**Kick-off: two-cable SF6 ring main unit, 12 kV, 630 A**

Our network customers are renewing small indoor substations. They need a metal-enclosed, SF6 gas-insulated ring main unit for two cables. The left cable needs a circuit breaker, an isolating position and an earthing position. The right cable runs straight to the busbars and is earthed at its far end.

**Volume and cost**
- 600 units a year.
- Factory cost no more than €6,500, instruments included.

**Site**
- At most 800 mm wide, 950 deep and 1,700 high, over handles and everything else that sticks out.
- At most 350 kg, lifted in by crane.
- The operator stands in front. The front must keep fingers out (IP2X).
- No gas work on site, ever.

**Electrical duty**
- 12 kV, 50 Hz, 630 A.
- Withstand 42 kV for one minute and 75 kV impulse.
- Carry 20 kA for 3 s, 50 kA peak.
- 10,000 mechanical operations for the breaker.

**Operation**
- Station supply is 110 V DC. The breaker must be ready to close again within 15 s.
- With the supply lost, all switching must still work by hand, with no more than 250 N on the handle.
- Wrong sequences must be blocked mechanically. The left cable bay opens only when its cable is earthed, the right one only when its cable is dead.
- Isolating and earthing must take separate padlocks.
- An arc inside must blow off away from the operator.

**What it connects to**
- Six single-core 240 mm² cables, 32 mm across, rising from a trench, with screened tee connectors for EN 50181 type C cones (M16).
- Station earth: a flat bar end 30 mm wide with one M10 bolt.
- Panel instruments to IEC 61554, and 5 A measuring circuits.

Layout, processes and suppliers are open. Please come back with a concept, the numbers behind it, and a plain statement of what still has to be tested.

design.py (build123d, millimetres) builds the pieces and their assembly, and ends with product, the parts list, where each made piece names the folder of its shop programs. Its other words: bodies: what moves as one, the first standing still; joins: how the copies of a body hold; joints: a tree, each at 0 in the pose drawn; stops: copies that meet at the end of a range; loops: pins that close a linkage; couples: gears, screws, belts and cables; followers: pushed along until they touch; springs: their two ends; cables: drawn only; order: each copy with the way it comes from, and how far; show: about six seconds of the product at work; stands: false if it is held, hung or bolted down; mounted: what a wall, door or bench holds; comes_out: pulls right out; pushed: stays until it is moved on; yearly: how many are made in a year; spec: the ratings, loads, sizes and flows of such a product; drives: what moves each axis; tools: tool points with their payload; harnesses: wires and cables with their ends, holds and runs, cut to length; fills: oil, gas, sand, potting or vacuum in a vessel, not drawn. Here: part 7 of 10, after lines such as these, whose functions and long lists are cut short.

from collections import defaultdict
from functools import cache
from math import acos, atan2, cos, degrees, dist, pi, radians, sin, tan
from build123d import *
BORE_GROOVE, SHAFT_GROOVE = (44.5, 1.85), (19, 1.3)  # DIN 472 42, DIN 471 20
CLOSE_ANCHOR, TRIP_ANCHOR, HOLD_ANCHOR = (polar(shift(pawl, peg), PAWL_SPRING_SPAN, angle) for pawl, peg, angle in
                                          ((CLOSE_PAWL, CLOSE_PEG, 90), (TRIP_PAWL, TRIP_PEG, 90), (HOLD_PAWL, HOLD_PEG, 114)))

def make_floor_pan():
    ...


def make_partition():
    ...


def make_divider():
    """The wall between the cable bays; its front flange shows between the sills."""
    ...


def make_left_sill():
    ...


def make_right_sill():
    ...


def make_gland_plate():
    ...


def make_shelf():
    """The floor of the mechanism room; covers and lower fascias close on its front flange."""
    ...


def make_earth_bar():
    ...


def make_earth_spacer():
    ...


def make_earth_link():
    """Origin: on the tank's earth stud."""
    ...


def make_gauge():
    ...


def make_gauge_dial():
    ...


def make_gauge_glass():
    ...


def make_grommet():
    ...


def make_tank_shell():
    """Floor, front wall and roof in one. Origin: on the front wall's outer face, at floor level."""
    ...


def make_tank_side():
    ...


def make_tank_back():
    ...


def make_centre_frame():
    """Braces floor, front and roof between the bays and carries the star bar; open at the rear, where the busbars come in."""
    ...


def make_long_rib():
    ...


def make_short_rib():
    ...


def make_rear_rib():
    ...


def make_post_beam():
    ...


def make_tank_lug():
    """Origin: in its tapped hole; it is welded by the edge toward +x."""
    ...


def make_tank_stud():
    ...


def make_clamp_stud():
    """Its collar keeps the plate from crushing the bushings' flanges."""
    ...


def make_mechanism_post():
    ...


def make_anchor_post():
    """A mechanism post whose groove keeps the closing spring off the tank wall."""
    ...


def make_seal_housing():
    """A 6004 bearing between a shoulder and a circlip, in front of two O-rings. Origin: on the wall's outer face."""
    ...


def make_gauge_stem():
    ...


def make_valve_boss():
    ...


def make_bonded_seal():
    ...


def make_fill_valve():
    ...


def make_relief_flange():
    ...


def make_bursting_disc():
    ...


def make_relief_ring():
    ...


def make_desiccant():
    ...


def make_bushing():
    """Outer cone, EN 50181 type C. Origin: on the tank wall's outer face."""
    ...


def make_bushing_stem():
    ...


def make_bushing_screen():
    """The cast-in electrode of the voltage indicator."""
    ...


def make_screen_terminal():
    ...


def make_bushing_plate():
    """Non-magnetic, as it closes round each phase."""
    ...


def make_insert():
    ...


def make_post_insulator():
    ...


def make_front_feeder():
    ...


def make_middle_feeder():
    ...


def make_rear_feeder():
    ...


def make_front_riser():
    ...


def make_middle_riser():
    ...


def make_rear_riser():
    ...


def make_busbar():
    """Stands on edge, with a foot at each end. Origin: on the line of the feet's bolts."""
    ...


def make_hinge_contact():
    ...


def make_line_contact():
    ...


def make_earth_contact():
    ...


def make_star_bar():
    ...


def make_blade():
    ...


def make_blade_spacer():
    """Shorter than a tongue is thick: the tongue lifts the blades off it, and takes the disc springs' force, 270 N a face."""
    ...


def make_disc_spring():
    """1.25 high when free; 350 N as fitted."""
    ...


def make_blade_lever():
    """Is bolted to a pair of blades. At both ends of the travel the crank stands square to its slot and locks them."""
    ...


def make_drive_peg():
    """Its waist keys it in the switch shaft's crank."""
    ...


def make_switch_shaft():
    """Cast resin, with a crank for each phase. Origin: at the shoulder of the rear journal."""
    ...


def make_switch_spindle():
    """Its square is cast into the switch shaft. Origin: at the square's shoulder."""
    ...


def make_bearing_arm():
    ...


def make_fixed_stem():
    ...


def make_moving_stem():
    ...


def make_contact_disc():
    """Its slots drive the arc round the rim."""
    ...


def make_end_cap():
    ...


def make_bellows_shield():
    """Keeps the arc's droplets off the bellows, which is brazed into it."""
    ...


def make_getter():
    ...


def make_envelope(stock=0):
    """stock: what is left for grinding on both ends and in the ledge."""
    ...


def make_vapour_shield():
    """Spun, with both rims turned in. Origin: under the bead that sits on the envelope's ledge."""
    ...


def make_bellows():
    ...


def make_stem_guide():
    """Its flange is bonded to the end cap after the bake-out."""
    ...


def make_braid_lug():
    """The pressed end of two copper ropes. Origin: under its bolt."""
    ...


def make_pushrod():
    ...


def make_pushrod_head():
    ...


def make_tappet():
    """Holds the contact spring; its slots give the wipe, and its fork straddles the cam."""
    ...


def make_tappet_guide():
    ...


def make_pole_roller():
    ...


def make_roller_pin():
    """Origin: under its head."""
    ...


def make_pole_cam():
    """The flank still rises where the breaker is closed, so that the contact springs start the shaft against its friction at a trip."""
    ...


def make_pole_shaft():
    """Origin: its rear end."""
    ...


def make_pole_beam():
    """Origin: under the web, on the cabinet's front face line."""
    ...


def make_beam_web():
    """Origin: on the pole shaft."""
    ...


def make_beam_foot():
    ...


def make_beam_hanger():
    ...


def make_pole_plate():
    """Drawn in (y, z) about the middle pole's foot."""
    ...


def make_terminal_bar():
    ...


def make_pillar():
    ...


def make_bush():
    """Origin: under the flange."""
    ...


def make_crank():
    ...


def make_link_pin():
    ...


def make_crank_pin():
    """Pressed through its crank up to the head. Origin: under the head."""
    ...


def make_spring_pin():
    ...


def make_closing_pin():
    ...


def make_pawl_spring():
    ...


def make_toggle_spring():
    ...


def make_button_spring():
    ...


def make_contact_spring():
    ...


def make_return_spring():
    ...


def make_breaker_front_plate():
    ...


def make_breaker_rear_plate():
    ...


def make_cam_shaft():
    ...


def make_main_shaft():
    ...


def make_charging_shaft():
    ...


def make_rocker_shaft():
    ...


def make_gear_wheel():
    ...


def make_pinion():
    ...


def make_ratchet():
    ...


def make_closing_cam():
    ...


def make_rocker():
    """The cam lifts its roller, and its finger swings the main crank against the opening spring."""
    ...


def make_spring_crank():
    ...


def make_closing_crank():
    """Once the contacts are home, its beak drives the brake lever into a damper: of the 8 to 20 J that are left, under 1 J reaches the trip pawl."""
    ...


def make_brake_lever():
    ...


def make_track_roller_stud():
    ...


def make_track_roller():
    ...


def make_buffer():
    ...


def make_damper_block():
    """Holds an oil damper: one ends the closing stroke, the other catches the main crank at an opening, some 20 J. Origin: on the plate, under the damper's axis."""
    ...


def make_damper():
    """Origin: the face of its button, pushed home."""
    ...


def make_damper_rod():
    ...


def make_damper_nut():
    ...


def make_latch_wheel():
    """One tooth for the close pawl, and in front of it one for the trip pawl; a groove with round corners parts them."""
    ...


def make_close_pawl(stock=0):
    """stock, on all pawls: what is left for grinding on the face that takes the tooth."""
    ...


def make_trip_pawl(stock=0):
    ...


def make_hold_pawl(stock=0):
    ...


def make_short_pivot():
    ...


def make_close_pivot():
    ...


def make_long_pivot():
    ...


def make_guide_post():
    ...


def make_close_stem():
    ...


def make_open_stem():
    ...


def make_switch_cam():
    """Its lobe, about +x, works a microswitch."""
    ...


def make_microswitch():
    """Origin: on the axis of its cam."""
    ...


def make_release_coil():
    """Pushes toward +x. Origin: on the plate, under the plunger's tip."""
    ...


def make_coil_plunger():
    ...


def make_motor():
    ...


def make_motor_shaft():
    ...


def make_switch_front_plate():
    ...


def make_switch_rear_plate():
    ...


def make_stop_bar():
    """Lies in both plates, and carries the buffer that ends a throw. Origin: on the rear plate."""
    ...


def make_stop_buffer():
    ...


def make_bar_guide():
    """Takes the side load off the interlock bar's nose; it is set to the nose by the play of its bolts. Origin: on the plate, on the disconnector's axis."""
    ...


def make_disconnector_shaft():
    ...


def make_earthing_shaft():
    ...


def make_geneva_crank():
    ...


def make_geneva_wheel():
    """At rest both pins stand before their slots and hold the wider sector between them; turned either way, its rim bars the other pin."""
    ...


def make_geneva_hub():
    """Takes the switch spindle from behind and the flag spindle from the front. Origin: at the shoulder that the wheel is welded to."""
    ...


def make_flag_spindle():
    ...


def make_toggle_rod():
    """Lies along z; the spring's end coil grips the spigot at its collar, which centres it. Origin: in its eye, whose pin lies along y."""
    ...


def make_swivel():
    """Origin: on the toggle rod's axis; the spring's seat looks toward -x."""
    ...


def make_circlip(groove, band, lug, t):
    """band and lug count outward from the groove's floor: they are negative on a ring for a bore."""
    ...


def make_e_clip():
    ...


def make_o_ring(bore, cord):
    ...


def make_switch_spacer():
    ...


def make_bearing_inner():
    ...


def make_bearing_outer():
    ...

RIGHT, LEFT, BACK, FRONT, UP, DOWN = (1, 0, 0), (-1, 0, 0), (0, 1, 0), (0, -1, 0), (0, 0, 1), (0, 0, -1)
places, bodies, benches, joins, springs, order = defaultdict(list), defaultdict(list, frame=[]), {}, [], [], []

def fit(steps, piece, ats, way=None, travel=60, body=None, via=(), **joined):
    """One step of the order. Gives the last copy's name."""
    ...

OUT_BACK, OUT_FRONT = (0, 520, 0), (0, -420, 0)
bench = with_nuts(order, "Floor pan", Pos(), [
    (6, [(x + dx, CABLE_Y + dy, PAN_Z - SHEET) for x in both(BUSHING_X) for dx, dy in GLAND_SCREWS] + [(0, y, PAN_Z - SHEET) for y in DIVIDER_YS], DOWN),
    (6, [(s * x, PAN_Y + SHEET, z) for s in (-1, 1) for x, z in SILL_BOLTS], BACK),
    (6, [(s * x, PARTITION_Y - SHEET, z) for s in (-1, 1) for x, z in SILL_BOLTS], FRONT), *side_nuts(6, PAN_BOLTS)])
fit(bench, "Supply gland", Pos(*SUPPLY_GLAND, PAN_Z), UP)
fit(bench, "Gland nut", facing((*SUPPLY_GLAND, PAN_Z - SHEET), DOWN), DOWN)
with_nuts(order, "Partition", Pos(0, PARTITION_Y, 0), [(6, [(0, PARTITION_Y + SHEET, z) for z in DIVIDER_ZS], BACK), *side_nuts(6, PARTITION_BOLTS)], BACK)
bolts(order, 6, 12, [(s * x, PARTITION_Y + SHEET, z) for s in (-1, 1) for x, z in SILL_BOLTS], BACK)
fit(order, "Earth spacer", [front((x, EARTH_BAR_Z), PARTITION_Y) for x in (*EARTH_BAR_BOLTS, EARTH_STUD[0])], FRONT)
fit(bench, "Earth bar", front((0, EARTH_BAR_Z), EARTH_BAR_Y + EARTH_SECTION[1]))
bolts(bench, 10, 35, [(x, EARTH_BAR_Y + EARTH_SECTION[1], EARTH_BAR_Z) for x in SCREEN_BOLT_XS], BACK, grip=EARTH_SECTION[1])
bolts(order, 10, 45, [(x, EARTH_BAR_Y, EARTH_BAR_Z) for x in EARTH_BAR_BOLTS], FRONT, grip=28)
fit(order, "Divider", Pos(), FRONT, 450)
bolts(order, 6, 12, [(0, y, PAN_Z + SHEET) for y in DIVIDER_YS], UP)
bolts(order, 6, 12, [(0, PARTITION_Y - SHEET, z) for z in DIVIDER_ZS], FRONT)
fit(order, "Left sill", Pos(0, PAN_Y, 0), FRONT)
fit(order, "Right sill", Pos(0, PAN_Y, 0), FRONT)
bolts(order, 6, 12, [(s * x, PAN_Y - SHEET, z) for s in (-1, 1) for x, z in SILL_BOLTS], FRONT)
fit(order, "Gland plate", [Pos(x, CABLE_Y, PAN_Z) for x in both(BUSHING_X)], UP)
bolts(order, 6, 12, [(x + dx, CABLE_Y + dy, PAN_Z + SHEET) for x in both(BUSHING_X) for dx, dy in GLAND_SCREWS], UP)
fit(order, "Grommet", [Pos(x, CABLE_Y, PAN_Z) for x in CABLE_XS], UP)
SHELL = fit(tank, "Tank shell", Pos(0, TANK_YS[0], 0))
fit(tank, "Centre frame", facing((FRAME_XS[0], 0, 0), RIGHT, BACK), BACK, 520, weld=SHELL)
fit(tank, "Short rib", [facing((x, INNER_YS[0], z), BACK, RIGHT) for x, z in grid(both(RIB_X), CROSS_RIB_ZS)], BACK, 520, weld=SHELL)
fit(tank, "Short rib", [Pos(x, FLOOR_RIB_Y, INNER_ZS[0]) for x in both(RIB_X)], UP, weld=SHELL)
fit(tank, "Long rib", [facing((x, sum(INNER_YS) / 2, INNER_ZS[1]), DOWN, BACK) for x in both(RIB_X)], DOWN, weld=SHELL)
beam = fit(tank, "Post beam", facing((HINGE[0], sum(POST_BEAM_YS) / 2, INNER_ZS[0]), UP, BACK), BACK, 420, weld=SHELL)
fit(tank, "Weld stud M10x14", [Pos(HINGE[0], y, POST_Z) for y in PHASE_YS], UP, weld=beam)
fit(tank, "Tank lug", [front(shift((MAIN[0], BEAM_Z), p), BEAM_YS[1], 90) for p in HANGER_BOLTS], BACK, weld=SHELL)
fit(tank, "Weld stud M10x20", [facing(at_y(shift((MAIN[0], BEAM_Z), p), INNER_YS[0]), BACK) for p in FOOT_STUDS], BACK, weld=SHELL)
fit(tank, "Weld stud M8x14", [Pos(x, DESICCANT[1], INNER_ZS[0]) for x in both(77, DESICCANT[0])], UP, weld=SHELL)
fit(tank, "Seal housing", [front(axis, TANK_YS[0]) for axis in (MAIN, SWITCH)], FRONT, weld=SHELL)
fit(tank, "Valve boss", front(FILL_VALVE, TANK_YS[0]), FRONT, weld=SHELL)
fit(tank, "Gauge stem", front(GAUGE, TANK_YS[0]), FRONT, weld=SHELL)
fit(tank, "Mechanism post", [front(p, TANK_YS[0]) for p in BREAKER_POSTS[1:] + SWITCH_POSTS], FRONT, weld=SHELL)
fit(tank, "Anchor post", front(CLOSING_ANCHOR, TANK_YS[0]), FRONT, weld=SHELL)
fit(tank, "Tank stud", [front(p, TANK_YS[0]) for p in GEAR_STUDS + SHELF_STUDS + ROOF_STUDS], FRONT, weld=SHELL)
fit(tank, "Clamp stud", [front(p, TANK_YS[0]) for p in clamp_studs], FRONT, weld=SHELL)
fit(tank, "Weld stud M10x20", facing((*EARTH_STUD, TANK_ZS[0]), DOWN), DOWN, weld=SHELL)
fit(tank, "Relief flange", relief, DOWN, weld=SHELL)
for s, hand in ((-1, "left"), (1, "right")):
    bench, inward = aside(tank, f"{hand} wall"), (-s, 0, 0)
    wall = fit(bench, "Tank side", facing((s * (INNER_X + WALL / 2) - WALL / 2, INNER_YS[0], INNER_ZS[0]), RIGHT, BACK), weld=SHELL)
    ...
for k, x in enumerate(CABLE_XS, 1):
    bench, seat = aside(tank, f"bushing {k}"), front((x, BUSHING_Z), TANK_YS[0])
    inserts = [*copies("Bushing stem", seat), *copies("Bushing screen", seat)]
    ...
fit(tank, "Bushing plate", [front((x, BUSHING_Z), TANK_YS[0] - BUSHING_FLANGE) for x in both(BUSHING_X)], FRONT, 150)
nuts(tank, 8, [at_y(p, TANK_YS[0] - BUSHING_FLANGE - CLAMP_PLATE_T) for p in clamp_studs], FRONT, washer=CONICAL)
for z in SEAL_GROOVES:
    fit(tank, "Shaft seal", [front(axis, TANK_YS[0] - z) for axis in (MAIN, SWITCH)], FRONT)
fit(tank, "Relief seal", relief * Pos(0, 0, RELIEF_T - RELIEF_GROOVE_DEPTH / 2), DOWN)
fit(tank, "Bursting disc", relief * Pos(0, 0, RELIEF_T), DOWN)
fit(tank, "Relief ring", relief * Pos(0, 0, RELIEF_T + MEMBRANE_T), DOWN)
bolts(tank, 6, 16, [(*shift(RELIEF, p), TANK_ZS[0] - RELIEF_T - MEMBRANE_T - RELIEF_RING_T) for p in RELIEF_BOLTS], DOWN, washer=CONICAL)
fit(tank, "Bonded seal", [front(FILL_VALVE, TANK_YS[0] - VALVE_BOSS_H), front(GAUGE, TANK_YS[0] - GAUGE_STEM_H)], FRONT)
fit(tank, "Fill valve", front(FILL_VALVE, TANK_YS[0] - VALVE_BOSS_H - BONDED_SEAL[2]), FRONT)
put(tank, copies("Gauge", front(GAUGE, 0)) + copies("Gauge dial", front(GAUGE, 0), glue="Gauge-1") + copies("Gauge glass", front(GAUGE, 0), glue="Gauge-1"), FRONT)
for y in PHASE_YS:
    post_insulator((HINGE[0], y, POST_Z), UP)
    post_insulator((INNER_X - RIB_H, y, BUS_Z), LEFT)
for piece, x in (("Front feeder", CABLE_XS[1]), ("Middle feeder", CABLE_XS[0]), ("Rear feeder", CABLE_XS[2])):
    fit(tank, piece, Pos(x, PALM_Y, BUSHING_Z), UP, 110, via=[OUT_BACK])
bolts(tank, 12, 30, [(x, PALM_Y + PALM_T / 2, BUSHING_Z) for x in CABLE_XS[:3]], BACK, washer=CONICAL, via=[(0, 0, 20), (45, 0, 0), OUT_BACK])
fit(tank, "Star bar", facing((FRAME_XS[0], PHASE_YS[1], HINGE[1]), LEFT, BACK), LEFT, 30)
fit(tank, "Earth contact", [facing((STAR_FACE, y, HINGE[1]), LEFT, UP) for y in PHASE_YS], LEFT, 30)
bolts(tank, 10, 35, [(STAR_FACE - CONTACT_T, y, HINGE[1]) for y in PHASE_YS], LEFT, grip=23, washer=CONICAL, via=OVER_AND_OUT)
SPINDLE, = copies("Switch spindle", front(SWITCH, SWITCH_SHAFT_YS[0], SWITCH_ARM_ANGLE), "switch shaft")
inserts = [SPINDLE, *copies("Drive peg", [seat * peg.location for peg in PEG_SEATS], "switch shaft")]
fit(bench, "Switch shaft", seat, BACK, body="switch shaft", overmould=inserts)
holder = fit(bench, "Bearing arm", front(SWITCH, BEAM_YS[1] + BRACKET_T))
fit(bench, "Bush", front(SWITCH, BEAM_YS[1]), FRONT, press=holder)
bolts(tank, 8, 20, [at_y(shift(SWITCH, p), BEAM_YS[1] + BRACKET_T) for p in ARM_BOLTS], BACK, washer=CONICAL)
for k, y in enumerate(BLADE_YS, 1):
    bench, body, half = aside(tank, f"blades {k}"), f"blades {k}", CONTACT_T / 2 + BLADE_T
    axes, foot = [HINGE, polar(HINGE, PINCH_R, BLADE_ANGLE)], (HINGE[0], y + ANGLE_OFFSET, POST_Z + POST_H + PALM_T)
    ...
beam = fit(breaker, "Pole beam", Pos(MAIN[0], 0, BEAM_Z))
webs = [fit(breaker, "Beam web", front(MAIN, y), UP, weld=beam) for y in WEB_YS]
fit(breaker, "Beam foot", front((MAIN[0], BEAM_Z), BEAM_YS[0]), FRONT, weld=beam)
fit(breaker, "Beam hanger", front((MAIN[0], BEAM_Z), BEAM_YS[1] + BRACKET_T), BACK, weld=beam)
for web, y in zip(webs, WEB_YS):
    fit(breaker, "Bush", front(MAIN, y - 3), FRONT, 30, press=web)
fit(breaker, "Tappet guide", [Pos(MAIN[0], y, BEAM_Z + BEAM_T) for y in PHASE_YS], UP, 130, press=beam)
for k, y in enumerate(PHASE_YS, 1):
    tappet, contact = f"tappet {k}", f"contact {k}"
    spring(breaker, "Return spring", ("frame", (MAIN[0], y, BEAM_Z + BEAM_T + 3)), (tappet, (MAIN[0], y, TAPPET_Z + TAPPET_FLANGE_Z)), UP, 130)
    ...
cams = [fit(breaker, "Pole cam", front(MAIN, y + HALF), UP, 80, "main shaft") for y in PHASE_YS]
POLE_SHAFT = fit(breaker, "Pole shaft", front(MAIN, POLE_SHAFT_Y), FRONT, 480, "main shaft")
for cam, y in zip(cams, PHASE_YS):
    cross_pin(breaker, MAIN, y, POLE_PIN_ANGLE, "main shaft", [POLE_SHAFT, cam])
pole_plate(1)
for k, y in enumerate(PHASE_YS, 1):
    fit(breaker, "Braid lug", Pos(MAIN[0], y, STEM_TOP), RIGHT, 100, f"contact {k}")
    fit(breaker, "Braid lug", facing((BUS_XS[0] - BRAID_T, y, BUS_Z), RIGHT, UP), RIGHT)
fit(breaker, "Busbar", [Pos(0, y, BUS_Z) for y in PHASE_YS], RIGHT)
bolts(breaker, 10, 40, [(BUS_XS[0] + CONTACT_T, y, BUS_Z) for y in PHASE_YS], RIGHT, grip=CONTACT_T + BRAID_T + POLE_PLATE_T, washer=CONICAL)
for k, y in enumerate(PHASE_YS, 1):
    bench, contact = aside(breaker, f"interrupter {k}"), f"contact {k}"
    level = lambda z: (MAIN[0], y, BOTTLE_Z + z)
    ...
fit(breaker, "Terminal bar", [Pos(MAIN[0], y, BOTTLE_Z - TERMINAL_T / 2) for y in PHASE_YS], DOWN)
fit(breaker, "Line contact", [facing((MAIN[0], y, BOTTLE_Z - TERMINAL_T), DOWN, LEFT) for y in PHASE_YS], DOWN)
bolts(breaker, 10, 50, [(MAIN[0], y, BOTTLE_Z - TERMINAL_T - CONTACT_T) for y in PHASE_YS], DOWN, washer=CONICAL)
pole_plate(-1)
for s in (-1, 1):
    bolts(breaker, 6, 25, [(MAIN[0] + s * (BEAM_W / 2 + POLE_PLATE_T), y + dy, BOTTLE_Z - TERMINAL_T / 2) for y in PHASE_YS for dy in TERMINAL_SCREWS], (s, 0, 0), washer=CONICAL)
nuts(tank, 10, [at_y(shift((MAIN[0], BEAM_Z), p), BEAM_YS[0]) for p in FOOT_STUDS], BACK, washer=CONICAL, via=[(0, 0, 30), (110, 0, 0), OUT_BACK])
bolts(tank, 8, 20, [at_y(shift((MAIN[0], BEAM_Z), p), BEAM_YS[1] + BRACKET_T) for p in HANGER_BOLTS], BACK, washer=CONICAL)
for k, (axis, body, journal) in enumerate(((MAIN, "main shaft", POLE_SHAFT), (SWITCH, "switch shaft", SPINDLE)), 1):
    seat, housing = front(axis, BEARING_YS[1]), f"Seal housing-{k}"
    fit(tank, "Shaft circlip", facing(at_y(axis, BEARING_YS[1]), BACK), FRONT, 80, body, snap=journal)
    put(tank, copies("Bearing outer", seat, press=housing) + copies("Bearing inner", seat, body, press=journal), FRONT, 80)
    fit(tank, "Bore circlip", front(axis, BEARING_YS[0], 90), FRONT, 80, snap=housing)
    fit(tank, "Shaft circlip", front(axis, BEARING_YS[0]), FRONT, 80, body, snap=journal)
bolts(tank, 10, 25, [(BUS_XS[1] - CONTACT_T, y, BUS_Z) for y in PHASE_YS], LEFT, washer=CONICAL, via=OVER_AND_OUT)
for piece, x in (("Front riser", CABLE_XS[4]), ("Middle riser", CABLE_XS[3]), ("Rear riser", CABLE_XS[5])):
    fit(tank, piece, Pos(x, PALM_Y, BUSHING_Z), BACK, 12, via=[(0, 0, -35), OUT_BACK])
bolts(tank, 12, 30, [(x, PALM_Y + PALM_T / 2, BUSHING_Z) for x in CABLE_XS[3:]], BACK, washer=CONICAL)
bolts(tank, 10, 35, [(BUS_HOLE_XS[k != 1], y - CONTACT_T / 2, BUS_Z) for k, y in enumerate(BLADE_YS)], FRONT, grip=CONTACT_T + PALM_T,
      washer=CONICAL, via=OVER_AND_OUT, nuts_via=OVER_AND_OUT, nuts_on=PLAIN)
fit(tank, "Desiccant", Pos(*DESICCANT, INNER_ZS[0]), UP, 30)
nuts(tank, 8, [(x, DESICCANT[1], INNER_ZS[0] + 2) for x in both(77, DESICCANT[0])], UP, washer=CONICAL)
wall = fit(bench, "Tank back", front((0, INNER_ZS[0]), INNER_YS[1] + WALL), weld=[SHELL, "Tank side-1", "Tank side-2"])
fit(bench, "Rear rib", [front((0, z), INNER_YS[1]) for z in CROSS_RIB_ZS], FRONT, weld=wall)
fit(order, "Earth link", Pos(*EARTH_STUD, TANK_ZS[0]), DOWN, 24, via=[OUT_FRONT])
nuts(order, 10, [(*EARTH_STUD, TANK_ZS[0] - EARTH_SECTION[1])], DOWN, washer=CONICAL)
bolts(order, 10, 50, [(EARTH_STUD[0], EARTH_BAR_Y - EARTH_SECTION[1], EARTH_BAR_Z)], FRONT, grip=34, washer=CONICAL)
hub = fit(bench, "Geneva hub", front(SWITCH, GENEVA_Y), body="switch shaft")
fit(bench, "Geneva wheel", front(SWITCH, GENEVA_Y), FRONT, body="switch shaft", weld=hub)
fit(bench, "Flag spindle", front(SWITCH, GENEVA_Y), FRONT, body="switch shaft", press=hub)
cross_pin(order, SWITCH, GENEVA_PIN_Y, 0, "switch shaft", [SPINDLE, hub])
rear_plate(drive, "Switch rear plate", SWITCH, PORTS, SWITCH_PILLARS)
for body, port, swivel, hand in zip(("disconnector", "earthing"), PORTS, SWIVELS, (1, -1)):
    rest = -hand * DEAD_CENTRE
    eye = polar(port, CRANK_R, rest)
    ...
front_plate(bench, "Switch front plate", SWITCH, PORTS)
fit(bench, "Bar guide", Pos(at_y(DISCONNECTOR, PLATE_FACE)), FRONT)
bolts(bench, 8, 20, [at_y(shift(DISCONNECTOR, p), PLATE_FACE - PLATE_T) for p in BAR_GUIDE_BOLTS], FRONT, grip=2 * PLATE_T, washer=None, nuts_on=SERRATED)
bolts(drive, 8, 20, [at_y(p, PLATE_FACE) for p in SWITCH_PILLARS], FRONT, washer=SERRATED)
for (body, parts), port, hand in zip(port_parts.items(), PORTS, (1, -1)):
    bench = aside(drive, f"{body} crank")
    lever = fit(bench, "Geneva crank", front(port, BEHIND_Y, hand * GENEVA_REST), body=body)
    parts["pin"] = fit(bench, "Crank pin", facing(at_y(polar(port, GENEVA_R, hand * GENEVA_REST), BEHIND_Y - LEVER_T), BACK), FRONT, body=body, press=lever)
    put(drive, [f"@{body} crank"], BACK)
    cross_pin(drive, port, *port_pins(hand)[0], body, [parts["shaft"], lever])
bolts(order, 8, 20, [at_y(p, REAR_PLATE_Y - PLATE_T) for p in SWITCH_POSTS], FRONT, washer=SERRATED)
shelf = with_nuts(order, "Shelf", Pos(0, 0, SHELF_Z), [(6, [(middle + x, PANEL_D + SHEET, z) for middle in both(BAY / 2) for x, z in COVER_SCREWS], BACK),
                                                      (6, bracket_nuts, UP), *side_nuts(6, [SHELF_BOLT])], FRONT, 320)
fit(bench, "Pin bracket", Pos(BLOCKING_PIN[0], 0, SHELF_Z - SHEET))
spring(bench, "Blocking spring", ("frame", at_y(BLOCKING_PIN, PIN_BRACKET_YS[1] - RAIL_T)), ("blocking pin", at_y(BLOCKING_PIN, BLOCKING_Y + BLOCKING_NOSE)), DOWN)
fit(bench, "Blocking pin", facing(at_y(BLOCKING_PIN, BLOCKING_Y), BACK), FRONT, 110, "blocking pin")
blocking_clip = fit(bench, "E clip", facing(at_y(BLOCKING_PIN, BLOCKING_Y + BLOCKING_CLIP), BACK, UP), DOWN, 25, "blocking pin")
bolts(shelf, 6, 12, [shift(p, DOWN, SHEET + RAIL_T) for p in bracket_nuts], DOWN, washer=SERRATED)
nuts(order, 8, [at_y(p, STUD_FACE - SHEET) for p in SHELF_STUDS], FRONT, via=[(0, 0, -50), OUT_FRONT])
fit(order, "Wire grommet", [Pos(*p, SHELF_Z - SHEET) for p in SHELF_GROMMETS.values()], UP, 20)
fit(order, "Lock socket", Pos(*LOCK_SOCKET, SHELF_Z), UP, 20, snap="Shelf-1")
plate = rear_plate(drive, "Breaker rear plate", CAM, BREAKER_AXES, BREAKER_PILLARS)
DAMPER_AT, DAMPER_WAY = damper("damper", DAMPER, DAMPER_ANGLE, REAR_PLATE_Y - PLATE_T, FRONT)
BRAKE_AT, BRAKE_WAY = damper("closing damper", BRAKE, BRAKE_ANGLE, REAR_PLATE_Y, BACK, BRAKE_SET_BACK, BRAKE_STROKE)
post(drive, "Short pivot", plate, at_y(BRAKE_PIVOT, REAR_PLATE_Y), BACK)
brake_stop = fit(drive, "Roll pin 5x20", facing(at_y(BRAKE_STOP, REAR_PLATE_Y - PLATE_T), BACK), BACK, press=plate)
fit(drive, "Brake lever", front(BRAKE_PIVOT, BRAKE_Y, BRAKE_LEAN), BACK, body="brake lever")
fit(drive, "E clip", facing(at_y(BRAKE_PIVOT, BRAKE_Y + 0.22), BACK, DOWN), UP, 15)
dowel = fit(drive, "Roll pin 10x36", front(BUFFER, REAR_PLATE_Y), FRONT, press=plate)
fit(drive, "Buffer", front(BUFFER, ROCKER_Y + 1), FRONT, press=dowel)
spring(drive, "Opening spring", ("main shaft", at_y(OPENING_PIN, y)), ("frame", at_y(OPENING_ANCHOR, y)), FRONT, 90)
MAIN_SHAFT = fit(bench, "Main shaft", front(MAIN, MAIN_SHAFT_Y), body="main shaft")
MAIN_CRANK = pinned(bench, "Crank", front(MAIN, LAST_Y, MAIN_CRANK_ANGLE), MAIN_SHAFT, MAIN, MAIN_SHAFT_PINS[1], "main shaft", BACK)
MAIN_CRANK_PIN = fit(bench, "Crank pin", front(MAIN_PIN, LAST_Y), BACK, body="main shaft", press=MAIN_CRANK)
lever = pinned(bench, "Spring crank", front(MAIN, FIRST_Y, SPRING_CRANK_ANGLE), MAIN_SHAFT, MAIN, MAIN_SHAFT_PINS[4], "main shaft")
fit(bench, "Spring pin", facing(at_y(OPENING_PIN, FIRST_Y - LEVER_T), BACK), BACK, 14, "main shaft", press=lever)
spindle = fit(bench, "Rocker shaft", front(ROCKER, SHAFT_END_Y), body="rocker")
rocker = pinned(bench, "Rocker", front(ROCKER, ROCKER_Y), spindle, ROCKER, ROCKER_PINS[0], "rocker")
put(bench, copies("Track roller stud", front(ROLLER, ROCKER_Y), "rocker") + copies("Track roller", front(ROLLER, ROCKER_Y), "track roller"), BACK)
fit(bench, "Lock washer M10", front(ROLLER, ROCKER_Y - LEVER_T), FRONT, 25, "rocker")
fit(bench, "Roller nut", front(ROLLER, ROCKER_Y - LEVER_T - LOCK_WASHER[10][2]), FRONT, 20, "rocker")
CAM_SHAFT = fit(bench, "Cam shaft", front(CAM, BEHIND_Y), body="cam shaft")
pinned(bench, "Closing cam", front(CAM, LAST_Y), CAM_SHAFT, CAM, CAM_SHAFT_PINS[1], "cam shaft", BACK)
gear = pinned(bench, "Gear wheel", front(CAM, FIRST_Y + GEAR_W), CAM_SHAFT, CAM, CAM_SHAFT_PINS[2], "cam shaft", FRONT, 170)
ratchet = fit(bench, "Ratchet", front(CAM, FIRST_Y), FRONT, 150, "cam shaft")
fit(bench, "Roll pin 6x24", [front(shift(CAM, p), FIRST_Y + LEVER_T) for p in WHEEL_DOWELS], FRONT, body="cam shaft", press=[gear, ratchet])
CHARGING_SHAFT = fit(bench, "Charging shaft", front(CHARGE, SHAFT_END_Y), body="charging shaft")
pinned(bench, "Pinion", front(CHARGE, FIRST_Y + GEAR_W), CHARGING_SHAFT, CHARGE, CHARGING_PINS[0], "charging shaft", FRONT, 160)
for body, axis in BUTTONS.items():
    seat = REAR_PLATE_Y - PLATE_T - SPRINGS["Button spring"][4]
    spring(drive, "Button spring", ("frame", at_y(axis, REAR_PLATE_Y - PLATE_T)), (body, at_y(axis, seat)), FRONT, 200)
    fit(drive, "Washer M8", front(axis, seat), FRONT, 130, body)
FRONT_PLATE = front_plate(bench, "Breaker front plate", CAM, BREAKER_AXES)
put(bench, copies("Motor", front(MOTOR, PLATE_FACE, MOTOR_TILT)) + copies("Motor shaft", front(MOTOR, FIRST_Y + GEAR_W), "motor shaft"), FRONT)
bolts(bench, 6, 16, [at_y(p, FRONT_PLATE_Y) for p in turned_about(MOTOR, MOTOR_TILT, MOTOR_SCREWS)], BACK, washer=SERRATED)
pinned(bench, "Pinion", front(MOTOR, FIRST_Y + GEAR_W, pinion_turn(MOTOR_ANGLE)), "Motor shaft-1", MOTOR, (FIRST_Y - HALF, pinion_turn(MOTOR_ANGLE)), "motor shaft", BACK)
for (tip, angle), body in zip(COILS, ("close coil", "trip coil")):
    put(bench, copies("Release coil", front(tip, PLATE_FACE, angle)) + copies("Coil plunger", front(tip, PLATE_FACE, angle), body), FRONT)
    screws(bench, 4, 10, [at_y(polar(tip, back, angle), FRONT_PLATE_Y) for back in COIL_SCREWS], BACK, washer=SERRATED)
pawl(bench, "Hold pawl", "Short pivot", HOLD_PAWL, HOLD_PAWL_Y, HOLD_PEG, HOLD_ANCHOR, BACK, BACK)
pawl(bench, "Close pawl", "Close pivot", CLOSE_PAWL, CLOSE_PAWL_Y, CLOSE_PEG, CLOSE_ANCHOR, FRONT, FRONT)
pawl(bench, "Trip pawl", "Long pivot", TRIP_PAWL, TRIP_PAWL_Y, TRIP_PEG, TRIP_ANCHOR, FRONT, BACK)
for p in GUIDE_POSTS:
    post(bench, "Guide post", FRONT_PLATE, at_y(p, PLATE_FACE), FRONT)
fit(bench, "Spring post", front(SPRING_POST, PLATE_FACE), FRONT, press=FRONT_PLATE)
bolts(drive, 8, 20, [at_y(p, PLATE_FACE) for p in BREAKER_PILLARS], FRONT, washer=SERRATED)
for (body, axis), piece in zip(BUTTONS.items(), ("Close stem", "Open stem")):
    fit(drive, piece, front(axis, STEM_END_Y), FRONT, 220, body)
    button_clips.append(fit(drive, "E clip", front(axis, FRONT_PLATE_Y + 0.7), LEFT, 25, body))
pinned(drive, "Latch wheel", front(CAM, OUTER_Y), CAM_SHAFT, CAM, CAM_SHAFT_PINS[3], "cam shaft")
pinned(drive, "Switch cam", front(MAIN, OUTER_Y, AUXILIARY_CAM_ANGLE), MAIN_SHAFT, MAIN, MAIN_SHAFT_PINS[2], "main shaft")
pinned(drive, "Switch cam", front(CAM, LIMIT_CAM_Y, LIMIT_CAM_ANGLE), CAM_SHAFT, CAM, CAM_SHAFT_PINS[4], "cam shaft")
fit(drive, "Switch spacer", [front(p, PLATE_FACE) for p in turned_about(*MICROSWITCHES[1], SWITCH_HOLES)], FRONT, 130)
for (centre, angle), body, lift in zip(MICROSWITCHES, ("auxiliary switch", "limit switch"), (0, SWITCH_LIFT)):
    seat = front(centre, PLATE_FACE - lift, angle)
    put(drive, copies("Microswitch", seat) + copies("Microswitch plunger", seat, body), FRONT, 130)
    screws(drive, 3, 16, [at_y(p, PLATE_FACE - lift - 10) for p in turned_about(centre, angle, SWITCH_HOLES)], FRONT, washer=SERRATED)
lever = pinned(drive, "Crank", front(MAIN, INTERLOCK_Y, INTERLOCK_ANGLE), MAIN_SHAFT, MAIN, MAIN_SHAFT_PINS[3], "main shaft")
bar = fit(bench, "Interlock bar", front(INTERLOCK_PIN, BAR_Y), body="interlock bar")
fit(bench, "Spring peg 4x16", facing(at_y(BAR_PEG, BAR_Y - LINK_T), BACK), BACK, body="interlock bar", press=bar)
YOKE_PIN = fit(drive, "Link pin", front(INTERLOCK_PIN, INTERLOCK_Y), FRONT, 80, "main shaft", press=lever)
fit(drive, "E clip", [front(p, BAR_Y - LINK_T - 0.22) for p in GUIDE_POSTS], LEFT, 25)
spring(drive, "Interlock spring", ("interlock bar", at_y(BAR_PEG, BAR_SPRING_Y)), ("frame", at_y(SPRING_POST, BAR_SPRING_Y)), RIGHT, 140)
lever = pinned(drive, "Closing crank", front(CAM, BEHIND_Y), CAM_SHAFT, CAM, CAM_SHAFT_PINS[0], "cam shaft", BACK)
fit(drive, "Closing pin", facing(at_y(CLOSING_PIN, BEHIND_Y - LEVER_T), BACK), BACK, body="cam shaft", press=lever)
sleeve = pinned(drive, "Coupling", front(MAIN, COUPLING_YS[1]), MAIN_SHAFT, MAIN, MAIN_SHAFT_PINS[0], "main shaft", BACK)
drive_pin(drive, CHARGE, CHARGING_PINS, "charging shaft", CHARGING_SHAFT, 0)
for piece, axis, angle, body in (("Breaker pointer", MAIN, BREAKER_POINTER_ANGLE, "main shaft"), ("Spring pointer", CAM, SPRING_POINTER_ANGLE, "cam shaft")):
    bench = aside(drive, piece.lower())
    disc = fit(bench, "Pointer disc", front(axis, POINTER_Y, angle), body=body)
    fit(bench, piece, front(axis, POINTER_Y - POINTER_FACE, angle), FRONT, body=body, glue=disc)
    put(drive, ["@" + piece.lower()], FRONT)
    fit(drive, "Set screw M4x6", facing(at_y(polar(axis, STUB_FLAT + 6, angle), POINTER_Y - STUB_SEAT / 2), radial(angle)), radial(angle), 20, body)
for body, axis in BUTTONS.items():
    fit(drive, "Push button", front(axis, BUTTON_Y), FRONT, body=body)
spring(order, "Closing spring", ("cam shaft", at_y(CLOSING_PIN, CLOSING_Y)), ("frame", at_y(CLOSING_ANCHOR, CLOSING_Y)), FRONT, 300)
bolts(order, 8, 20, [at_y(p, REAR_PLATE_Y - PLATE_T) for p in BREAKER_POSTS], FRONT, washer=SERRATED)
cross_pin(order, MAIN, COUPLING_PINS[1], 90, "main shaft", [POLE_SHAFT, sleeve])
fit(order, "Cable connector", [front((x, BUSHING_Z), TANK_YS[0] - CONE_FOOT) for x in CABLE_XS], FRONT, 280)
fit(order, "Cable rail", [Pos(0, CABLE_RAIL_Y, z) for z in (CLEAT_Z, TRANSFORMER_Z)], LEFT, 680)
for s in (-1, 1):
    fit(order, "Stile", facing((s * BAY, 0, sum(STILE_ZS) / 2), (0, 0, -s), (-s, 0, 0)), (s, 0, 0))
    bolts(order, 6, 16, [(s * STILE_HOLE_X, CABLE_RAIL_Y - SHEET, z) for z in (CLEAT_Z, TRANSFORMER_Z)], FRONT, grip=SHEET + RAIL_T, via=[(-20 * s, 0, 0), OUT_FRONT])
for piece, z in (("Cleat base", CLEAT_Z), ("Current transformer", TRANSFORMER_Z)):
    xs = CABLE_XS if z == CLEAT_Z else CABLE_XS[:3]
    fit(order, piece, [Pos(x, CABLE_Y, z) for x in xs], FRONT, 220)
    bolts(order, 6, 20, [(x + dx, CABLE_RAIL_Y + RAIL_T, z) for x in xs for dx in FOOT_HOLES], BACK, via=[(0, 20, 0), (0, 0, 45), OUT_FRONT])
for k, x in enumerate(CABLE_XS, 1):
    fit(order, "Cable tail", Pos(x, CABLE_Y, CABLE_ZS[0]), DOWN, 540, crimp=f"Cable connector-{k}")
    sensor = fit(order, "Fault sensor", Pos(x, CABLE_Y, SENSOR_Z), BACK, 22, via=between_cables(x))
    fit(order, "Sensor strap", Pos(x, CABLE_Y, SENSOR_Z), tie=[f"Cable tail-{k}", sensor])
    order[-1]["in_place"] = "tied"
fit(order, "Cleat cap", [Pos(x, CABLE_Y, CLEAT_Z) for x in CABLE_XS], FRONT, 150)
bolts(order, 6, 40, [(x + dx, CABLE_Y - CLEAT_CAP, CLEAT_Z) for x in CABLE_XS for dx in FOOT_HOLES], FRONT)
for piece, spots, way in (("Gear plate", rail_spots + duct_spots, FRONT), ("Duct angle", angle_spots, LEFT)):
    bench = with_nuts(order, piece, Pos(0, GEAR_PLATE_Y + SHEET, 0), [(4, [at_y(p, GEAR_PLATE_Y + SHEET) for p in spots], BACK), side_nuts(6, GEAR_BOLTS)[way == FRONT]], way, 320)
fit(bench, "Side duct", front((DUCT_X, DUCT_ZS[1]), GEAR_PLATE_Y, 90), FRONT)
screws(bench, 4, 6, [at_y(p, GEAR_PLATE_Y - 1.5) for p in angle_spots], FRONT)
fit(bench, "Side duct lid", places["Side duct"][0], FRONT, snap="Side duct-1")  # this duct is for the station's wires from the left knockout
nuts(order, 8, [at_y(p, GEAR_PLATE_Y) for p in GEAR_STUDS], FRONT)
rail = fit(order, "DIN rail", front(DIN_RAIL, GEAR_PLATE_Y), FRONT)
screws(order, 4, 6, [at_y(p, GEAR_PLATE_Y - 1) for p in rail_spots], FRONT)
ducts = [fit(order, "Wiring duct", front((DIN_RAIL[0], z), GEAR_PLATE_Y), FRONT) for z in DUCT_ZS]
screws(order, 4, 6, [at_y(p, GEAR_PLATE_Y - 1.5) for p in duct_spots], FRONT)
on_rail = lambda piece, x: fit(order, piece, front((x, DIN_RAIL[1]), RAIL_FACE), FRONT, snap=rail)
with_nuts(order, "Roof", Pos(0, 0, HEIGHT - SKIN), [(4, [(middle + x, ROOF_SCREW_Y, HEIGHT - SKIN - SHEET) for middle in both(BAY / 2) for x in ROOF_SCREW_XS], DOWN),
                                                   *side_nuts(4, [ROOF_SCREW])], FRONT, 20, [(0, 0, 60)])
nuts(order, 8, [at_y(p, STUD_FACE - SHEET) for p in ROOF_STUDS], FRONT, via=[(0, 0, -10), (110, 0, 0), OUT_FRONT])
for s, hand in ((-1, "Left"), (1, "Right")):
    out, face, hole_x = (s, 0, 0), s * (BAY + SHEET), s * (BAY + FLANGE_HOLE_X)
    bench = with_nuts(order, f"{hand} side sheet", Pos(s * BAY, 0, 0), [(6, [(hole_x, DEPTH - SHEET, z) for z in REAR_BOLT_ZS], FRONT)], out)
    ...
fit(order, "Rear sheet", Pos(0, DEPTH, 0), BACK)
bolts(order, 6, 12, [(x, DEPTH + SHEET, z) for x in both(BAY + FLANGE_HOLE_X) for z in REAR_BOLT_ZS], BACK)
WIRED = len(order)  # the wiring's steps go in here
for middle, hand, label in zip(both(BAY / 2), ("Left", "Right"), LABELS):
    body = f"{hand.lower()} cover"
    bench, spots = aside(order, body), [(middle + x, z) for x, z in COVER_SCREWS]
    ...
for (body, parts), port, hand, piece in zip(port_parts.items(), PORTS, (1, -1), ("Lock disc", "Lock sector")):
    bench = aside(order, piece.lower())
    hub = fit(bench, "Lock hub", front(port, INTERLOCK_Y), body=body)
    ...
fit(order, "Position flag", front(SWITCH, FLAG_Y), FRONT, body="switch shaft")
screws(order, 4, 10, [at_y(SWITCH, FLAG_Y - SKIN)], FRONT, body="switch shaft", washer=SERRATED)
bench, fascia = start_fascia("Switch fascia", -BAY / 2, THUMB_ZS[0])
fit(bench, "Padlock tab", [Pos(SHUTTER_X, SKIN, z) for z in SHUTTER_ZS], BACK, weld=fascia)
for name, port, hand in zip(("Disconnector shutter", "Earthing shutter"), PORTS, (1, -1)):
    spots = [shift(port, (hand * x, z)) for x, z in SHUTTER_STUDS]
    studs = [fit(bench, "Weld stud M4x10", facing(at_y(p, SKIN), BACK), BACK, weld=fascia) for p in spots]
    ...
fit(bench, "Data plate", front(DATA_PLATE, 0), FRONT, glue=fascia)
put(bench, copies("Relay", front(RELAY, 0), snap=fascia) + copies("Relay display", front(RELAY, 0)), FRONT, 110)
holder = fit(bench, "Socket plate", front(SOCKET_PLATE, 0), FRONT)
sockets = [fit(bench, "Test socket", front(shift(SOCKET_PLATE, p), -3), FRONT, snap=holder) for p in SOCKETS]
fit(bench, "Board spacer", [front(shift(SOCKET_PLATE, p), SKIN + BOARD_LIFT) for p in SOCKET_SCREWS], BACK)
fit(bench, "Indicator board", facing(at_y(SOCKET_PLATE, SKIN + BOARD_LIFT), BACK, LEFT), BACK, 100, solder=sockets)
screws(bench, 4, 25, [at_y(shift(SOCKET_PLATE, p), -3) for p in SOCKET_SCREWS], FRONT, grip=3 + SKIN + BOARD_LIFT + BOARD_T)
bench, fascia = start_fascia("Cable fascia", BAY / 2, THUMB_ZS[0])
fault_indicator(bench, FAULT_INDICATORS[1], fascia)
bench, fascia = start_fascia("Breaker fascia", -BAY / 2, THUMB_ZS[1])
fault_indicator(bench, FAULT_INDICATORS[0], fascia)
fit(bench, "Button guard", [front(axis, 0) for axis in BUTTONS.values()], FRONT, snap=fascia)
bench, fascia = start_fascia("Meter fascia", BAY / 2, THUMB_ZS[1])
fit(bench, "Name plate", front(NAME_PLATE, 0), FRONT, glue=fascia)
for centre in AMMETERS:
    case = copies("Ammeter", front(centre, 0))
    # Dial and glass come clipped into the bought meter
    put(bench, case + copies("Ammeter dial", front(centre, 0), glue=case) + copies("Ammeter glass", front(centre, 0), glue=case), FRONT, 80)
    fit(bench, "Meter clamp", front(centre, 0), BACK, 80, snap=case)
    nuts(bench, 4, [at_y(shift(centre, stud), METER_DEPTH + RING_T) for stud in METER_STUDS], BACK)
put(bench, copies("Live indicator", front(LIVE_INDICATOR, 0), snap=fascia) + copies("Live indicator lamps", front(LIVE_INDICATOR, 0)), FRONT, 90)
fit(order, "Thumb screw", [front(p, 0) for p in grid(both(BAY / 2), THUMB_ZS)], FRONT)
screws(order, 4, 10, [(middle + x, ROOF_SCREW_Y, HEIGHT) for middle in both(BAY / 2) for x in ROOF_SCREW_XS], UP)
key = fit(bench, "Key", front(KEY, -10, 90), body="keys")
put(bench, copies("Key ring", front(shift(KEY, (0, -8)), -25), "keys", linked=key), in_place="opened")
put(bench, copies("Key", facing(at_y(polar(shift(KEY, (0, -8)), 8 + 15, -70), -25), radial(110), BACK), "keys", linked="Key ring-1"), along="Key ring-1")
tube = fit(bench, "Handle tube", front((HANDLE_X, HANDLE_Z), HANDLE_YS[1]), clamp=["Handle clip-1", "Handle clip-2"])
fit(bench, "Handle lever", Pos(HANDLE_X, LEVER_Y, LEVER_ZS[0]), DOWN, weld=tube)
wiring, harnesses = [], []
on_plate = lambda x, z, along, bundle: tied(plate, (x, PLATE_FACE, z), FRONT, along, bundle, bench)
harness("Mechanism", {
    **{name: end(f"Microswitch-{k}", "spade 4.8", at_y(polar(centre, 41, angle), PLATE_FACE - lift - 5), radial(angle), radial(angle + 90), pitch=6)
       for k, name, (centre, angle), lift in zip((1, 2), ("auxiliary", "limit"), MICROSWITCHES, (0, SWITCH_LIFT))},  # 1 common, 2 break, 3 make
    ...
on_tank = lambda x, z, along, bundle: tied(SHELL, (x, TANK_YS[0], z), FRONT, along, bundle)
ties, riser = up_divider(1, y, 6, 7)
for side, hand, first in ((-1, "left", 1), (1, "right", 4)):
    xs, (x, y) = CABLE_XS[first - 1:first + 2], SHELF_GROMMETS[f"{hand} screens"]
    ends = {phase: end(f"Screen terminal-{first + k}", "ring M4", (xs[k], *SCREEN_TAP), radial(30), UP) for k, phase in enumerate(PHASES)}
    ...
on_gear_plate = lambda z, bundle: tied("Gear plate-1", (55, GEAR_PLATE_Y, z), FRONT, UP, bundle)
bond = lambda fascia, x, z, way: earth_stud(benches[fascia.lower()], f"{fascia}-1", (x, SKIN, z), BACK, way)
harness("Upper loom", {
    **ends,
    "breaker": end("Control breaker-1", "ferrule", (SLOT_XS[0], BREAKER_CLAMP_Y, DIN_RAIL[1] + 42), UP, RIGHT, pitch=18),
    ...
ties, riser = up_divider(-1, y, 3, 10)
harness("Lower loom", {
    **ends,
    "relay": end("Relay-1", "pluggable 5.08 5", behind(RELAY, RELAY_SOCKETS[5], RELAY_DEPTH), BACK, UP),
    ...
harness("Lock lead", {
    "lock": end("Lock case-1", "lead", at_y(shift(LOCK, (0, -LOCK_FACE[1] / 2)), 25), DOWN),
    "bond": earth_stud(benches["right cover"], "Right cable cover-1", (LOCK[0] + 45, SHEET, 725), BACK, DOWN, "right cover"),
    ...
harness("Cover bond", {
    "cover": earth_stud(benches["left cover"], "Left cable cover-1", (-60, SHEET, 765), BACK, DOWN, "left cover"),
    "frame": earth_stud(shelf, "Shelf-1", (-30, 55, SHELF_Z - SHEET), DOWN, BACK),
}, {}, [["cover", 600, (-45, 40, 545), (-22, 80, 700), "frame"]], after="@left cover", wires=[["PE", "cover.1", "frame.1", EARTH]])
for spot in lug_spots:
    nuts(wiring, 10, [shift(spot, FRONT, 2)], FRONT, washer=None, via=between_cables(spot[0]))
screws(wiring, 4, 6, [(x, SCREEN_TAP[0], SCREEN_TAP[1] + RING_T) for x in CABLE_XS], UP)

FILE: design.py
for duct, at in zip(ducts, places["Wiring duct"]):
    fit(wiring, "Duct lid", at, FRONT, via=[(0, 0, -70), OUT_FRONT], snap=duct)
order[WIRED:WIRED] = wiring


if __name__ == "__main__":
    assembly = Compound(children=[
        places["Floor pan"][0] * make_floor_pan(),  # Floor pan-1
        places["Partition"][0] * make_partition(),  # Partition-1
        *[at * make_earth_spacer() for at in places["Earth spacer"]],  # Earth spacer
        places["Earth bar"][0] * make_earth_bar(),  # Earth bar-1
        places["Divider"][0] * make_divider(),  # Divider-1
        places["Left sill"][0] * make_left_sill(),  # Left sill-1
        places["Right sill"][0] * make_right_sill(),  # Right sill-1
        *[at * make_gland_plate() for at in places["Gland plate"]],  # Gland plate
        *[at * make_grommet() for at in places["Grommet"]],  # Grommet
        places["Tank shell"][0] * make_tank_shell(),  # Tank shell-1
        places["Centre frame"][0] * make_centre_frame(),  # Centre frame-1
        *[at * make_short_rib() for at in places["Short rib"]],  # Short rib
        places["Post beam"][0] * make_post_beam(),  # Post beam-1
        *[at * make_tank_lug() for at in places["Tank lug"]],  # Tank lug
        *[at * make_seal_housing() for at in places["Seal housing"]],  # Seal housing
        places["Valve boss"][0] * make_valve_boss(),  # Valve boss-1
        places["Gauge stem"][0] * make_gauge_stem(),  # Gauge stem-1
        *[at * make_mechanism_post() for at in places["Mechanism post"]],  # Mechanism post
        places["Anchor post"][0] * make_anchor_post(),  # Anchor post-1
        *[at * make_tank_stud() for at in places["Tank stud"]],  # Tank stud
        *[at * make_clamp_stud() for at in places["Clamp stud"]],  # Clamp stud
        places["Relief flange"][0] * make_relief_flange(),  # Relief flange-1
        *[at * make_tank_side() for at in places["Tank side"]],  # Tank side
        *[at * make_long_rib() for at in places["Long rib"]],  # Long rib
        *[at * make_rear_rib() for at in places["Rear rib"]],  # Rear rib
        *[at * make_bushing_stem() for at in places["Bushing stem"]],  # Bushing stem
        *[at * make_bushing_screen() for at in places["Bushing screen"]],  # Bushing screen
        *[at * make_screen_terminal() for at in places["Screen terminal"]],  # Screen terminal
        *[at * make_bushing() for at in places["Bushing"]],  # Bushing
        *[at * make_o_ring(68, 4) for at in places["Bushing seal"]],  # Bushing seal
        *[at * make_bushing_plate() for at in places["Bushing plate"]],  # Bushing plate
        *[at * make_o_ring(20, 3) for at in places["Shaft seal"]],  # Shaft seal
        places["Relief seal"][0] * make_o_ring(88, 3),  # Relief seal-1
        places["Bursting disc"][0] * make_bursting_disc(),  # Bursting disc-1
        places["Relief ring"][0] * make_relief_ring(),  # Relief ring-1
        *[at * make_bonded_seal() for at in places["Bonded seal"]],  # Bonded seal
        places["Fill valve"][0] * make_fill_valve(),  # Fill valve-1
        places["Gauge"][0] * make_gauge(),  # Gauge-1
        places["Gauge dial"][0] * make_gauge_dial(),  # Gauge dial-1
        places["Gauge glass"][0] * make_gauge_glass(),  # Gauge glass-1
        *[at * make_post_insulator() for at in places["Post insulator"]],  # Post insulator
        *[at * make_insert() for at in places["Insert"]],  # Insert
        places["Front feeder"][0] * make_front_feeder(),  # Front feeder-1
        places["Middle feeder"][0] * make_middle_feeder(),  # Middle feeder-1
        places["Rear feeder"][0] * make_rear_feeder(),  # Rear feeder-1
        places["Star bar"][0] * make_star_bar(),  # Star bar-1
        *[at * make_earth_contact() for at in places["Earth contact"]],  # Earth contact
        places["Switch spindle"][0] * make_switch_spindle(),  # Switch spindle-1
        places["Switch shaft"][0] * make_switch_shaft(),  # Switch shaft-1
        *[at * make_drive_peg() for at in places["Drive peg"]],  # Drive peg
        places["Bearing arm"][0] * make_bearing_arm(),  # Bearing arm-1
        *[at * make_bush() for at in places["Bush"]],  # Bush
        *[at * make_hinge_contact() for at in places["Hinge contact"]],  # Hinge contact
        *[at * make_blade() for at in places["Blade"]],  # Blade
        *[at * make_blade_spacer() for at in places["Blade spacer"]],  # Blade spacer
        *[at * make_blade_lever() for at in places["Blade lever"]],  # Blade lever
        *[at * make_disc_spring() for at in places["Disc spring"]],  # Disc spring
        places["Pole beam"][0] * make_pole_beam(),  # Pole beam-1
        *[at * make_beam_web() for at in places["Beam web"]],  # Beam web
        places["Beam foot"][0] * make_beam_foot(),  # Beam foot-1
        places["Beam hanger"][0] * make_beam_hanger(),  # Beam hanger-1
        *[at * make_tappet_guide() for at in places["Tappet guide"]],  # Tappet guide
        *[at * make_return_spring() for at in places["Return spring"]],  # Return spring
        *[at * make_tappet() for at in places["Tappet"]],  # Tappet
        *[at * make_pole_roller() for at in places["Pole roller"]],  # Pole roller
        *[at * make_roller_pin() for at in places["Roller pin"]],  # Roller pin
        *[at * make_contact_spring() for at in places["Contact spring"]],  # Contact spring
        *[at * make_pushrod_head() for at in places["Pushrod head"]],  # Pushrod head
        *[at * make_pushrod() for at in places["Pushrod"]],  # Pushrod
        *[at * make_pole_cam() for at in places["Pole cam"]],  # Pole cam
        places["Pole shaft"][0] * make_pole_shaft(),  # Pole shaft-1
        *[at * make_pole_plate() for at in places["Pole plate"]],  # Pole plate
        *[at * make_braid_lug() for at in places["Braid lug"]],  # Braid lug
        *[at * make_busbar() for at in places["Busbar"]],  # Busbar
        *[at * make_fixed_stem() for at in places["Fixed stem"]],  # Fixed stem
        *[at * make_end_cap() for at in places["End cap"]],  # End cap
        *[at * make_getter() for at in places["Getter"]],  # Getter
        *[at * make_contact_disc() for at in places["Contact disc"]],  # Contact disc
        *[at * make_envelope() for at in places["Envelope"]],  # Envelope
        *[at * make_vapour_shield() for at in places["Vapour shield"]],  # Vapour shield
        *[at * make_moving_stem() for at in places["Moving stem"]],  # Moving stem
        *[at * make_bellows_shield() for at in places["Bellows shield"]],  # Bellows shield
        *[at * make_bellows() for at in places["Bellows"]],  # Bellows
        *[at * make_stem_guide() for at in places["Stem guide"]],  # Stem guide
        *[at * make_terminal_bar() for at in places["Terminal bar"]],  # Terminal bar
        *[at * make_line_contact() for at in places["Line contact"]],  # Line contact
        *[at * make_bearing_outer() for at in places["Bearing outer"]],  # Bearing outer
        *[at * make_bearing_inner() for at in places["Bearing inner"]],  # Bearing inner
        *[at * make_circlip(SHAFT_GROOVE[0], 2.4, 4, 1.2) for at in places["Shaft circlip"]],  # Shaft circlip
        *[at * make_circlip(BORE_GROOVE[0], -3.6, -5.9, 1.75) for at in places["Bore circlip"]],  # Bore circlip
        places["Front riser"][0] * make_front_riser(),  # Front riser-1
        places["Middle riser"][0] * make_middle_riser(),  # Middle riser-1
        places["Rear riser"][0] * make_rear_riser(),  # Rear riser-1
        places["Desiccant"][0] * make_desiccant(),  # Desiccant-1
        places["Tank back"][0] * make_tank_back(),  # Tank back-1
        places["Earth link"][0] * make_earth_link(),  # Earth link-1
        places["Geneva wheel"][0] * make_geneva_wheel(),  # Geneva wheel-1
        places["Geneva hub"][0] * make_geneva_hub(),  # Geneva hub-1
        places["Flag spindle"][0] * make_flag_spindle(),  # Flag spindle-1
        places["Switch rear plate"][0] * make_switch_rear_plate(),  # Switch rear plate-1
        *[at * make_pillar() for at in places["Pillar"]],  # Pillar
        places["Disconnector shaft"][0] * make_disconnector_shaft(),  # Disconnector shaft-1
        *[at * make_crank() for at in places["Crank"]],  # Crank
        *[at * make_toggle_rod() for at in places["Toggle rod"]],  # Toggle rod
        *[at * make_toggle_spring() for at in places["Toggle spring"]],  # Toggle spring
        *[at * make_swivel() for at in places["Swivel"]],  # Swivel
        *[at * make_link_pin() for at in places["Link pin"]],  # Link pin
        places["Earthing shaft"][0] * make_earthing_shaft(),  # Earthing shaft-1
        places["Switch front plate"][0] * make_switch_front_plate(),  # Switch front plate-1
        *[at * make_geneva_crank() for at in places["Geneva crank"]],  # Geneva crank
        *[at * make_crank_pin() for at in places["Crank pin"]],  # Crank pin
        places["Shelf"][0] * make_shelf(),  # Shelf-1
        places["Breaker rear plate"][0] * make_breaker_rear_plate(),  # Breaker rear plate-1
        *[at * make_buffer() for at in places["Buffer"]],  # Buffer
        *[at * make_damper_block() for at in places["Damper block"]],  # Damper block
        *[at * make_damper() for at in places["Damper"]],  # Damper
        *[at * make_damper_rod() for at in places["Damper rod"]],  # Damper rod
        *[at * make_damper_nut() for at in places["Damper nut"]],  # Damper nut
        places["Main shaft"][0] * make_main_shaft(),  # Main shaft-1
        places["Spring crank"][0] * make_spring_crank(),  # Spring crank-1
        places["Closing crank"][0] * make_closing_crank(),  # Closing crank-1
        places["Brake lever"][0] * make_brake_lever(),  # Brake lever-1
        places["Bar guide"][0] * make_bar_guide(),  # Bar guide-1
        *[at * make_stop_bar() for at in places["Stop bar"]],  # Stop bar
        *[at * make_stop_buffer() for at in places["Stop buffer"]],  # Stop buffer
        places["Spring pin"][0] * make_spring_pin(),  # Spring pin-1
        places["Closing pin"][0] * make_closing_pin(),  # Closing pin-1
        places["Rocker shaft"][0] * make_rocker_shaft(),  # Rocker shaft-1
        places["Rocker"][0] * make_rocker(),  # Rocker-1
        places["Track roller stud"][0] * make_track_roller_stud(),  # Track roller stud-1
        places["Track roller"][0] * make_track_roller(),  # Track roller-1
        places["Cam shaft"][0] * make_cam_shaft(),  # Cam shaft-1
        places["Closing cam"][0] * make_closing_cam(),  # Closing cam-1
        places["Gear wheel"][0] * make_gear_wheel(),  # Gear wheel-1
        places["Ratchet"][0] * make_ratchet(),  # Ratchet-1
        places["Charging shaft"][0] * make_charging_shaft(),  # Charging shaft-1
        *[at * make_pinion() for at in places["Pinion"]],  # Pinion
        *[at * make_button_spring() for at in places["Button spring"]],  # Button spring
        places["Breaker front plate"][0] * make_breaker_front_plate(),  # Breaker front plate-1
        places["Motor"][0] * make_motor(),  # Motor-1
        places["Motor shaft"][0] * make_motor_shaft(),  # Motor shaft-1
        *[at * make_release_coil() for at in places["Release coil"]],  # Release coil
        *[at * make_coil_plunger() for at in places["Coil plunger"]],  # Coil plunger
        *[at * make_short_pivot() for at in places["Short pivot"]],  # Short pivot
        places["Hold pawl"][0] * make_hold_pawl(),  # Hold pawl-1
        *[at * make_e_clip() for at in places["E clip"]],  # E clip
        *[at * make_pawl_spring() for at in places["Pawl spring"]],  # Pawl spring
        places["Close pawl"][0] * make_close_pawl(),  # Close pawl-1
        places["Close pivot"][0] * make_close_pivot(),  # Close pivot-1
        places["Long pivot"][0] * make_long_pivot(),  # Long pivot-1
        places["Trip pawl"][0] * make_trip_pawl(),  # Trip pawl-1
        *[at * make_guide_post() for at in places["Guide post"]],  # Guide post
        places["Close stem"][0] * make_close_stem(),  # Close stem-1
        places["Open stem"][0] * make_open_stem(),  # Open stem-1
        places["Latch wheel"][0] * make_latch_wheel(),  # Latch wheel-1
        *[at * make_switch_cam() for at in places["Switch cam"]],  # Switch cam
        *[at * make_switch_spacer() for at in places["Switch spacer"]],  # Switch spacer
        *[at * make_microswitch() for at in places["Microswitch"]],  # Microswitch
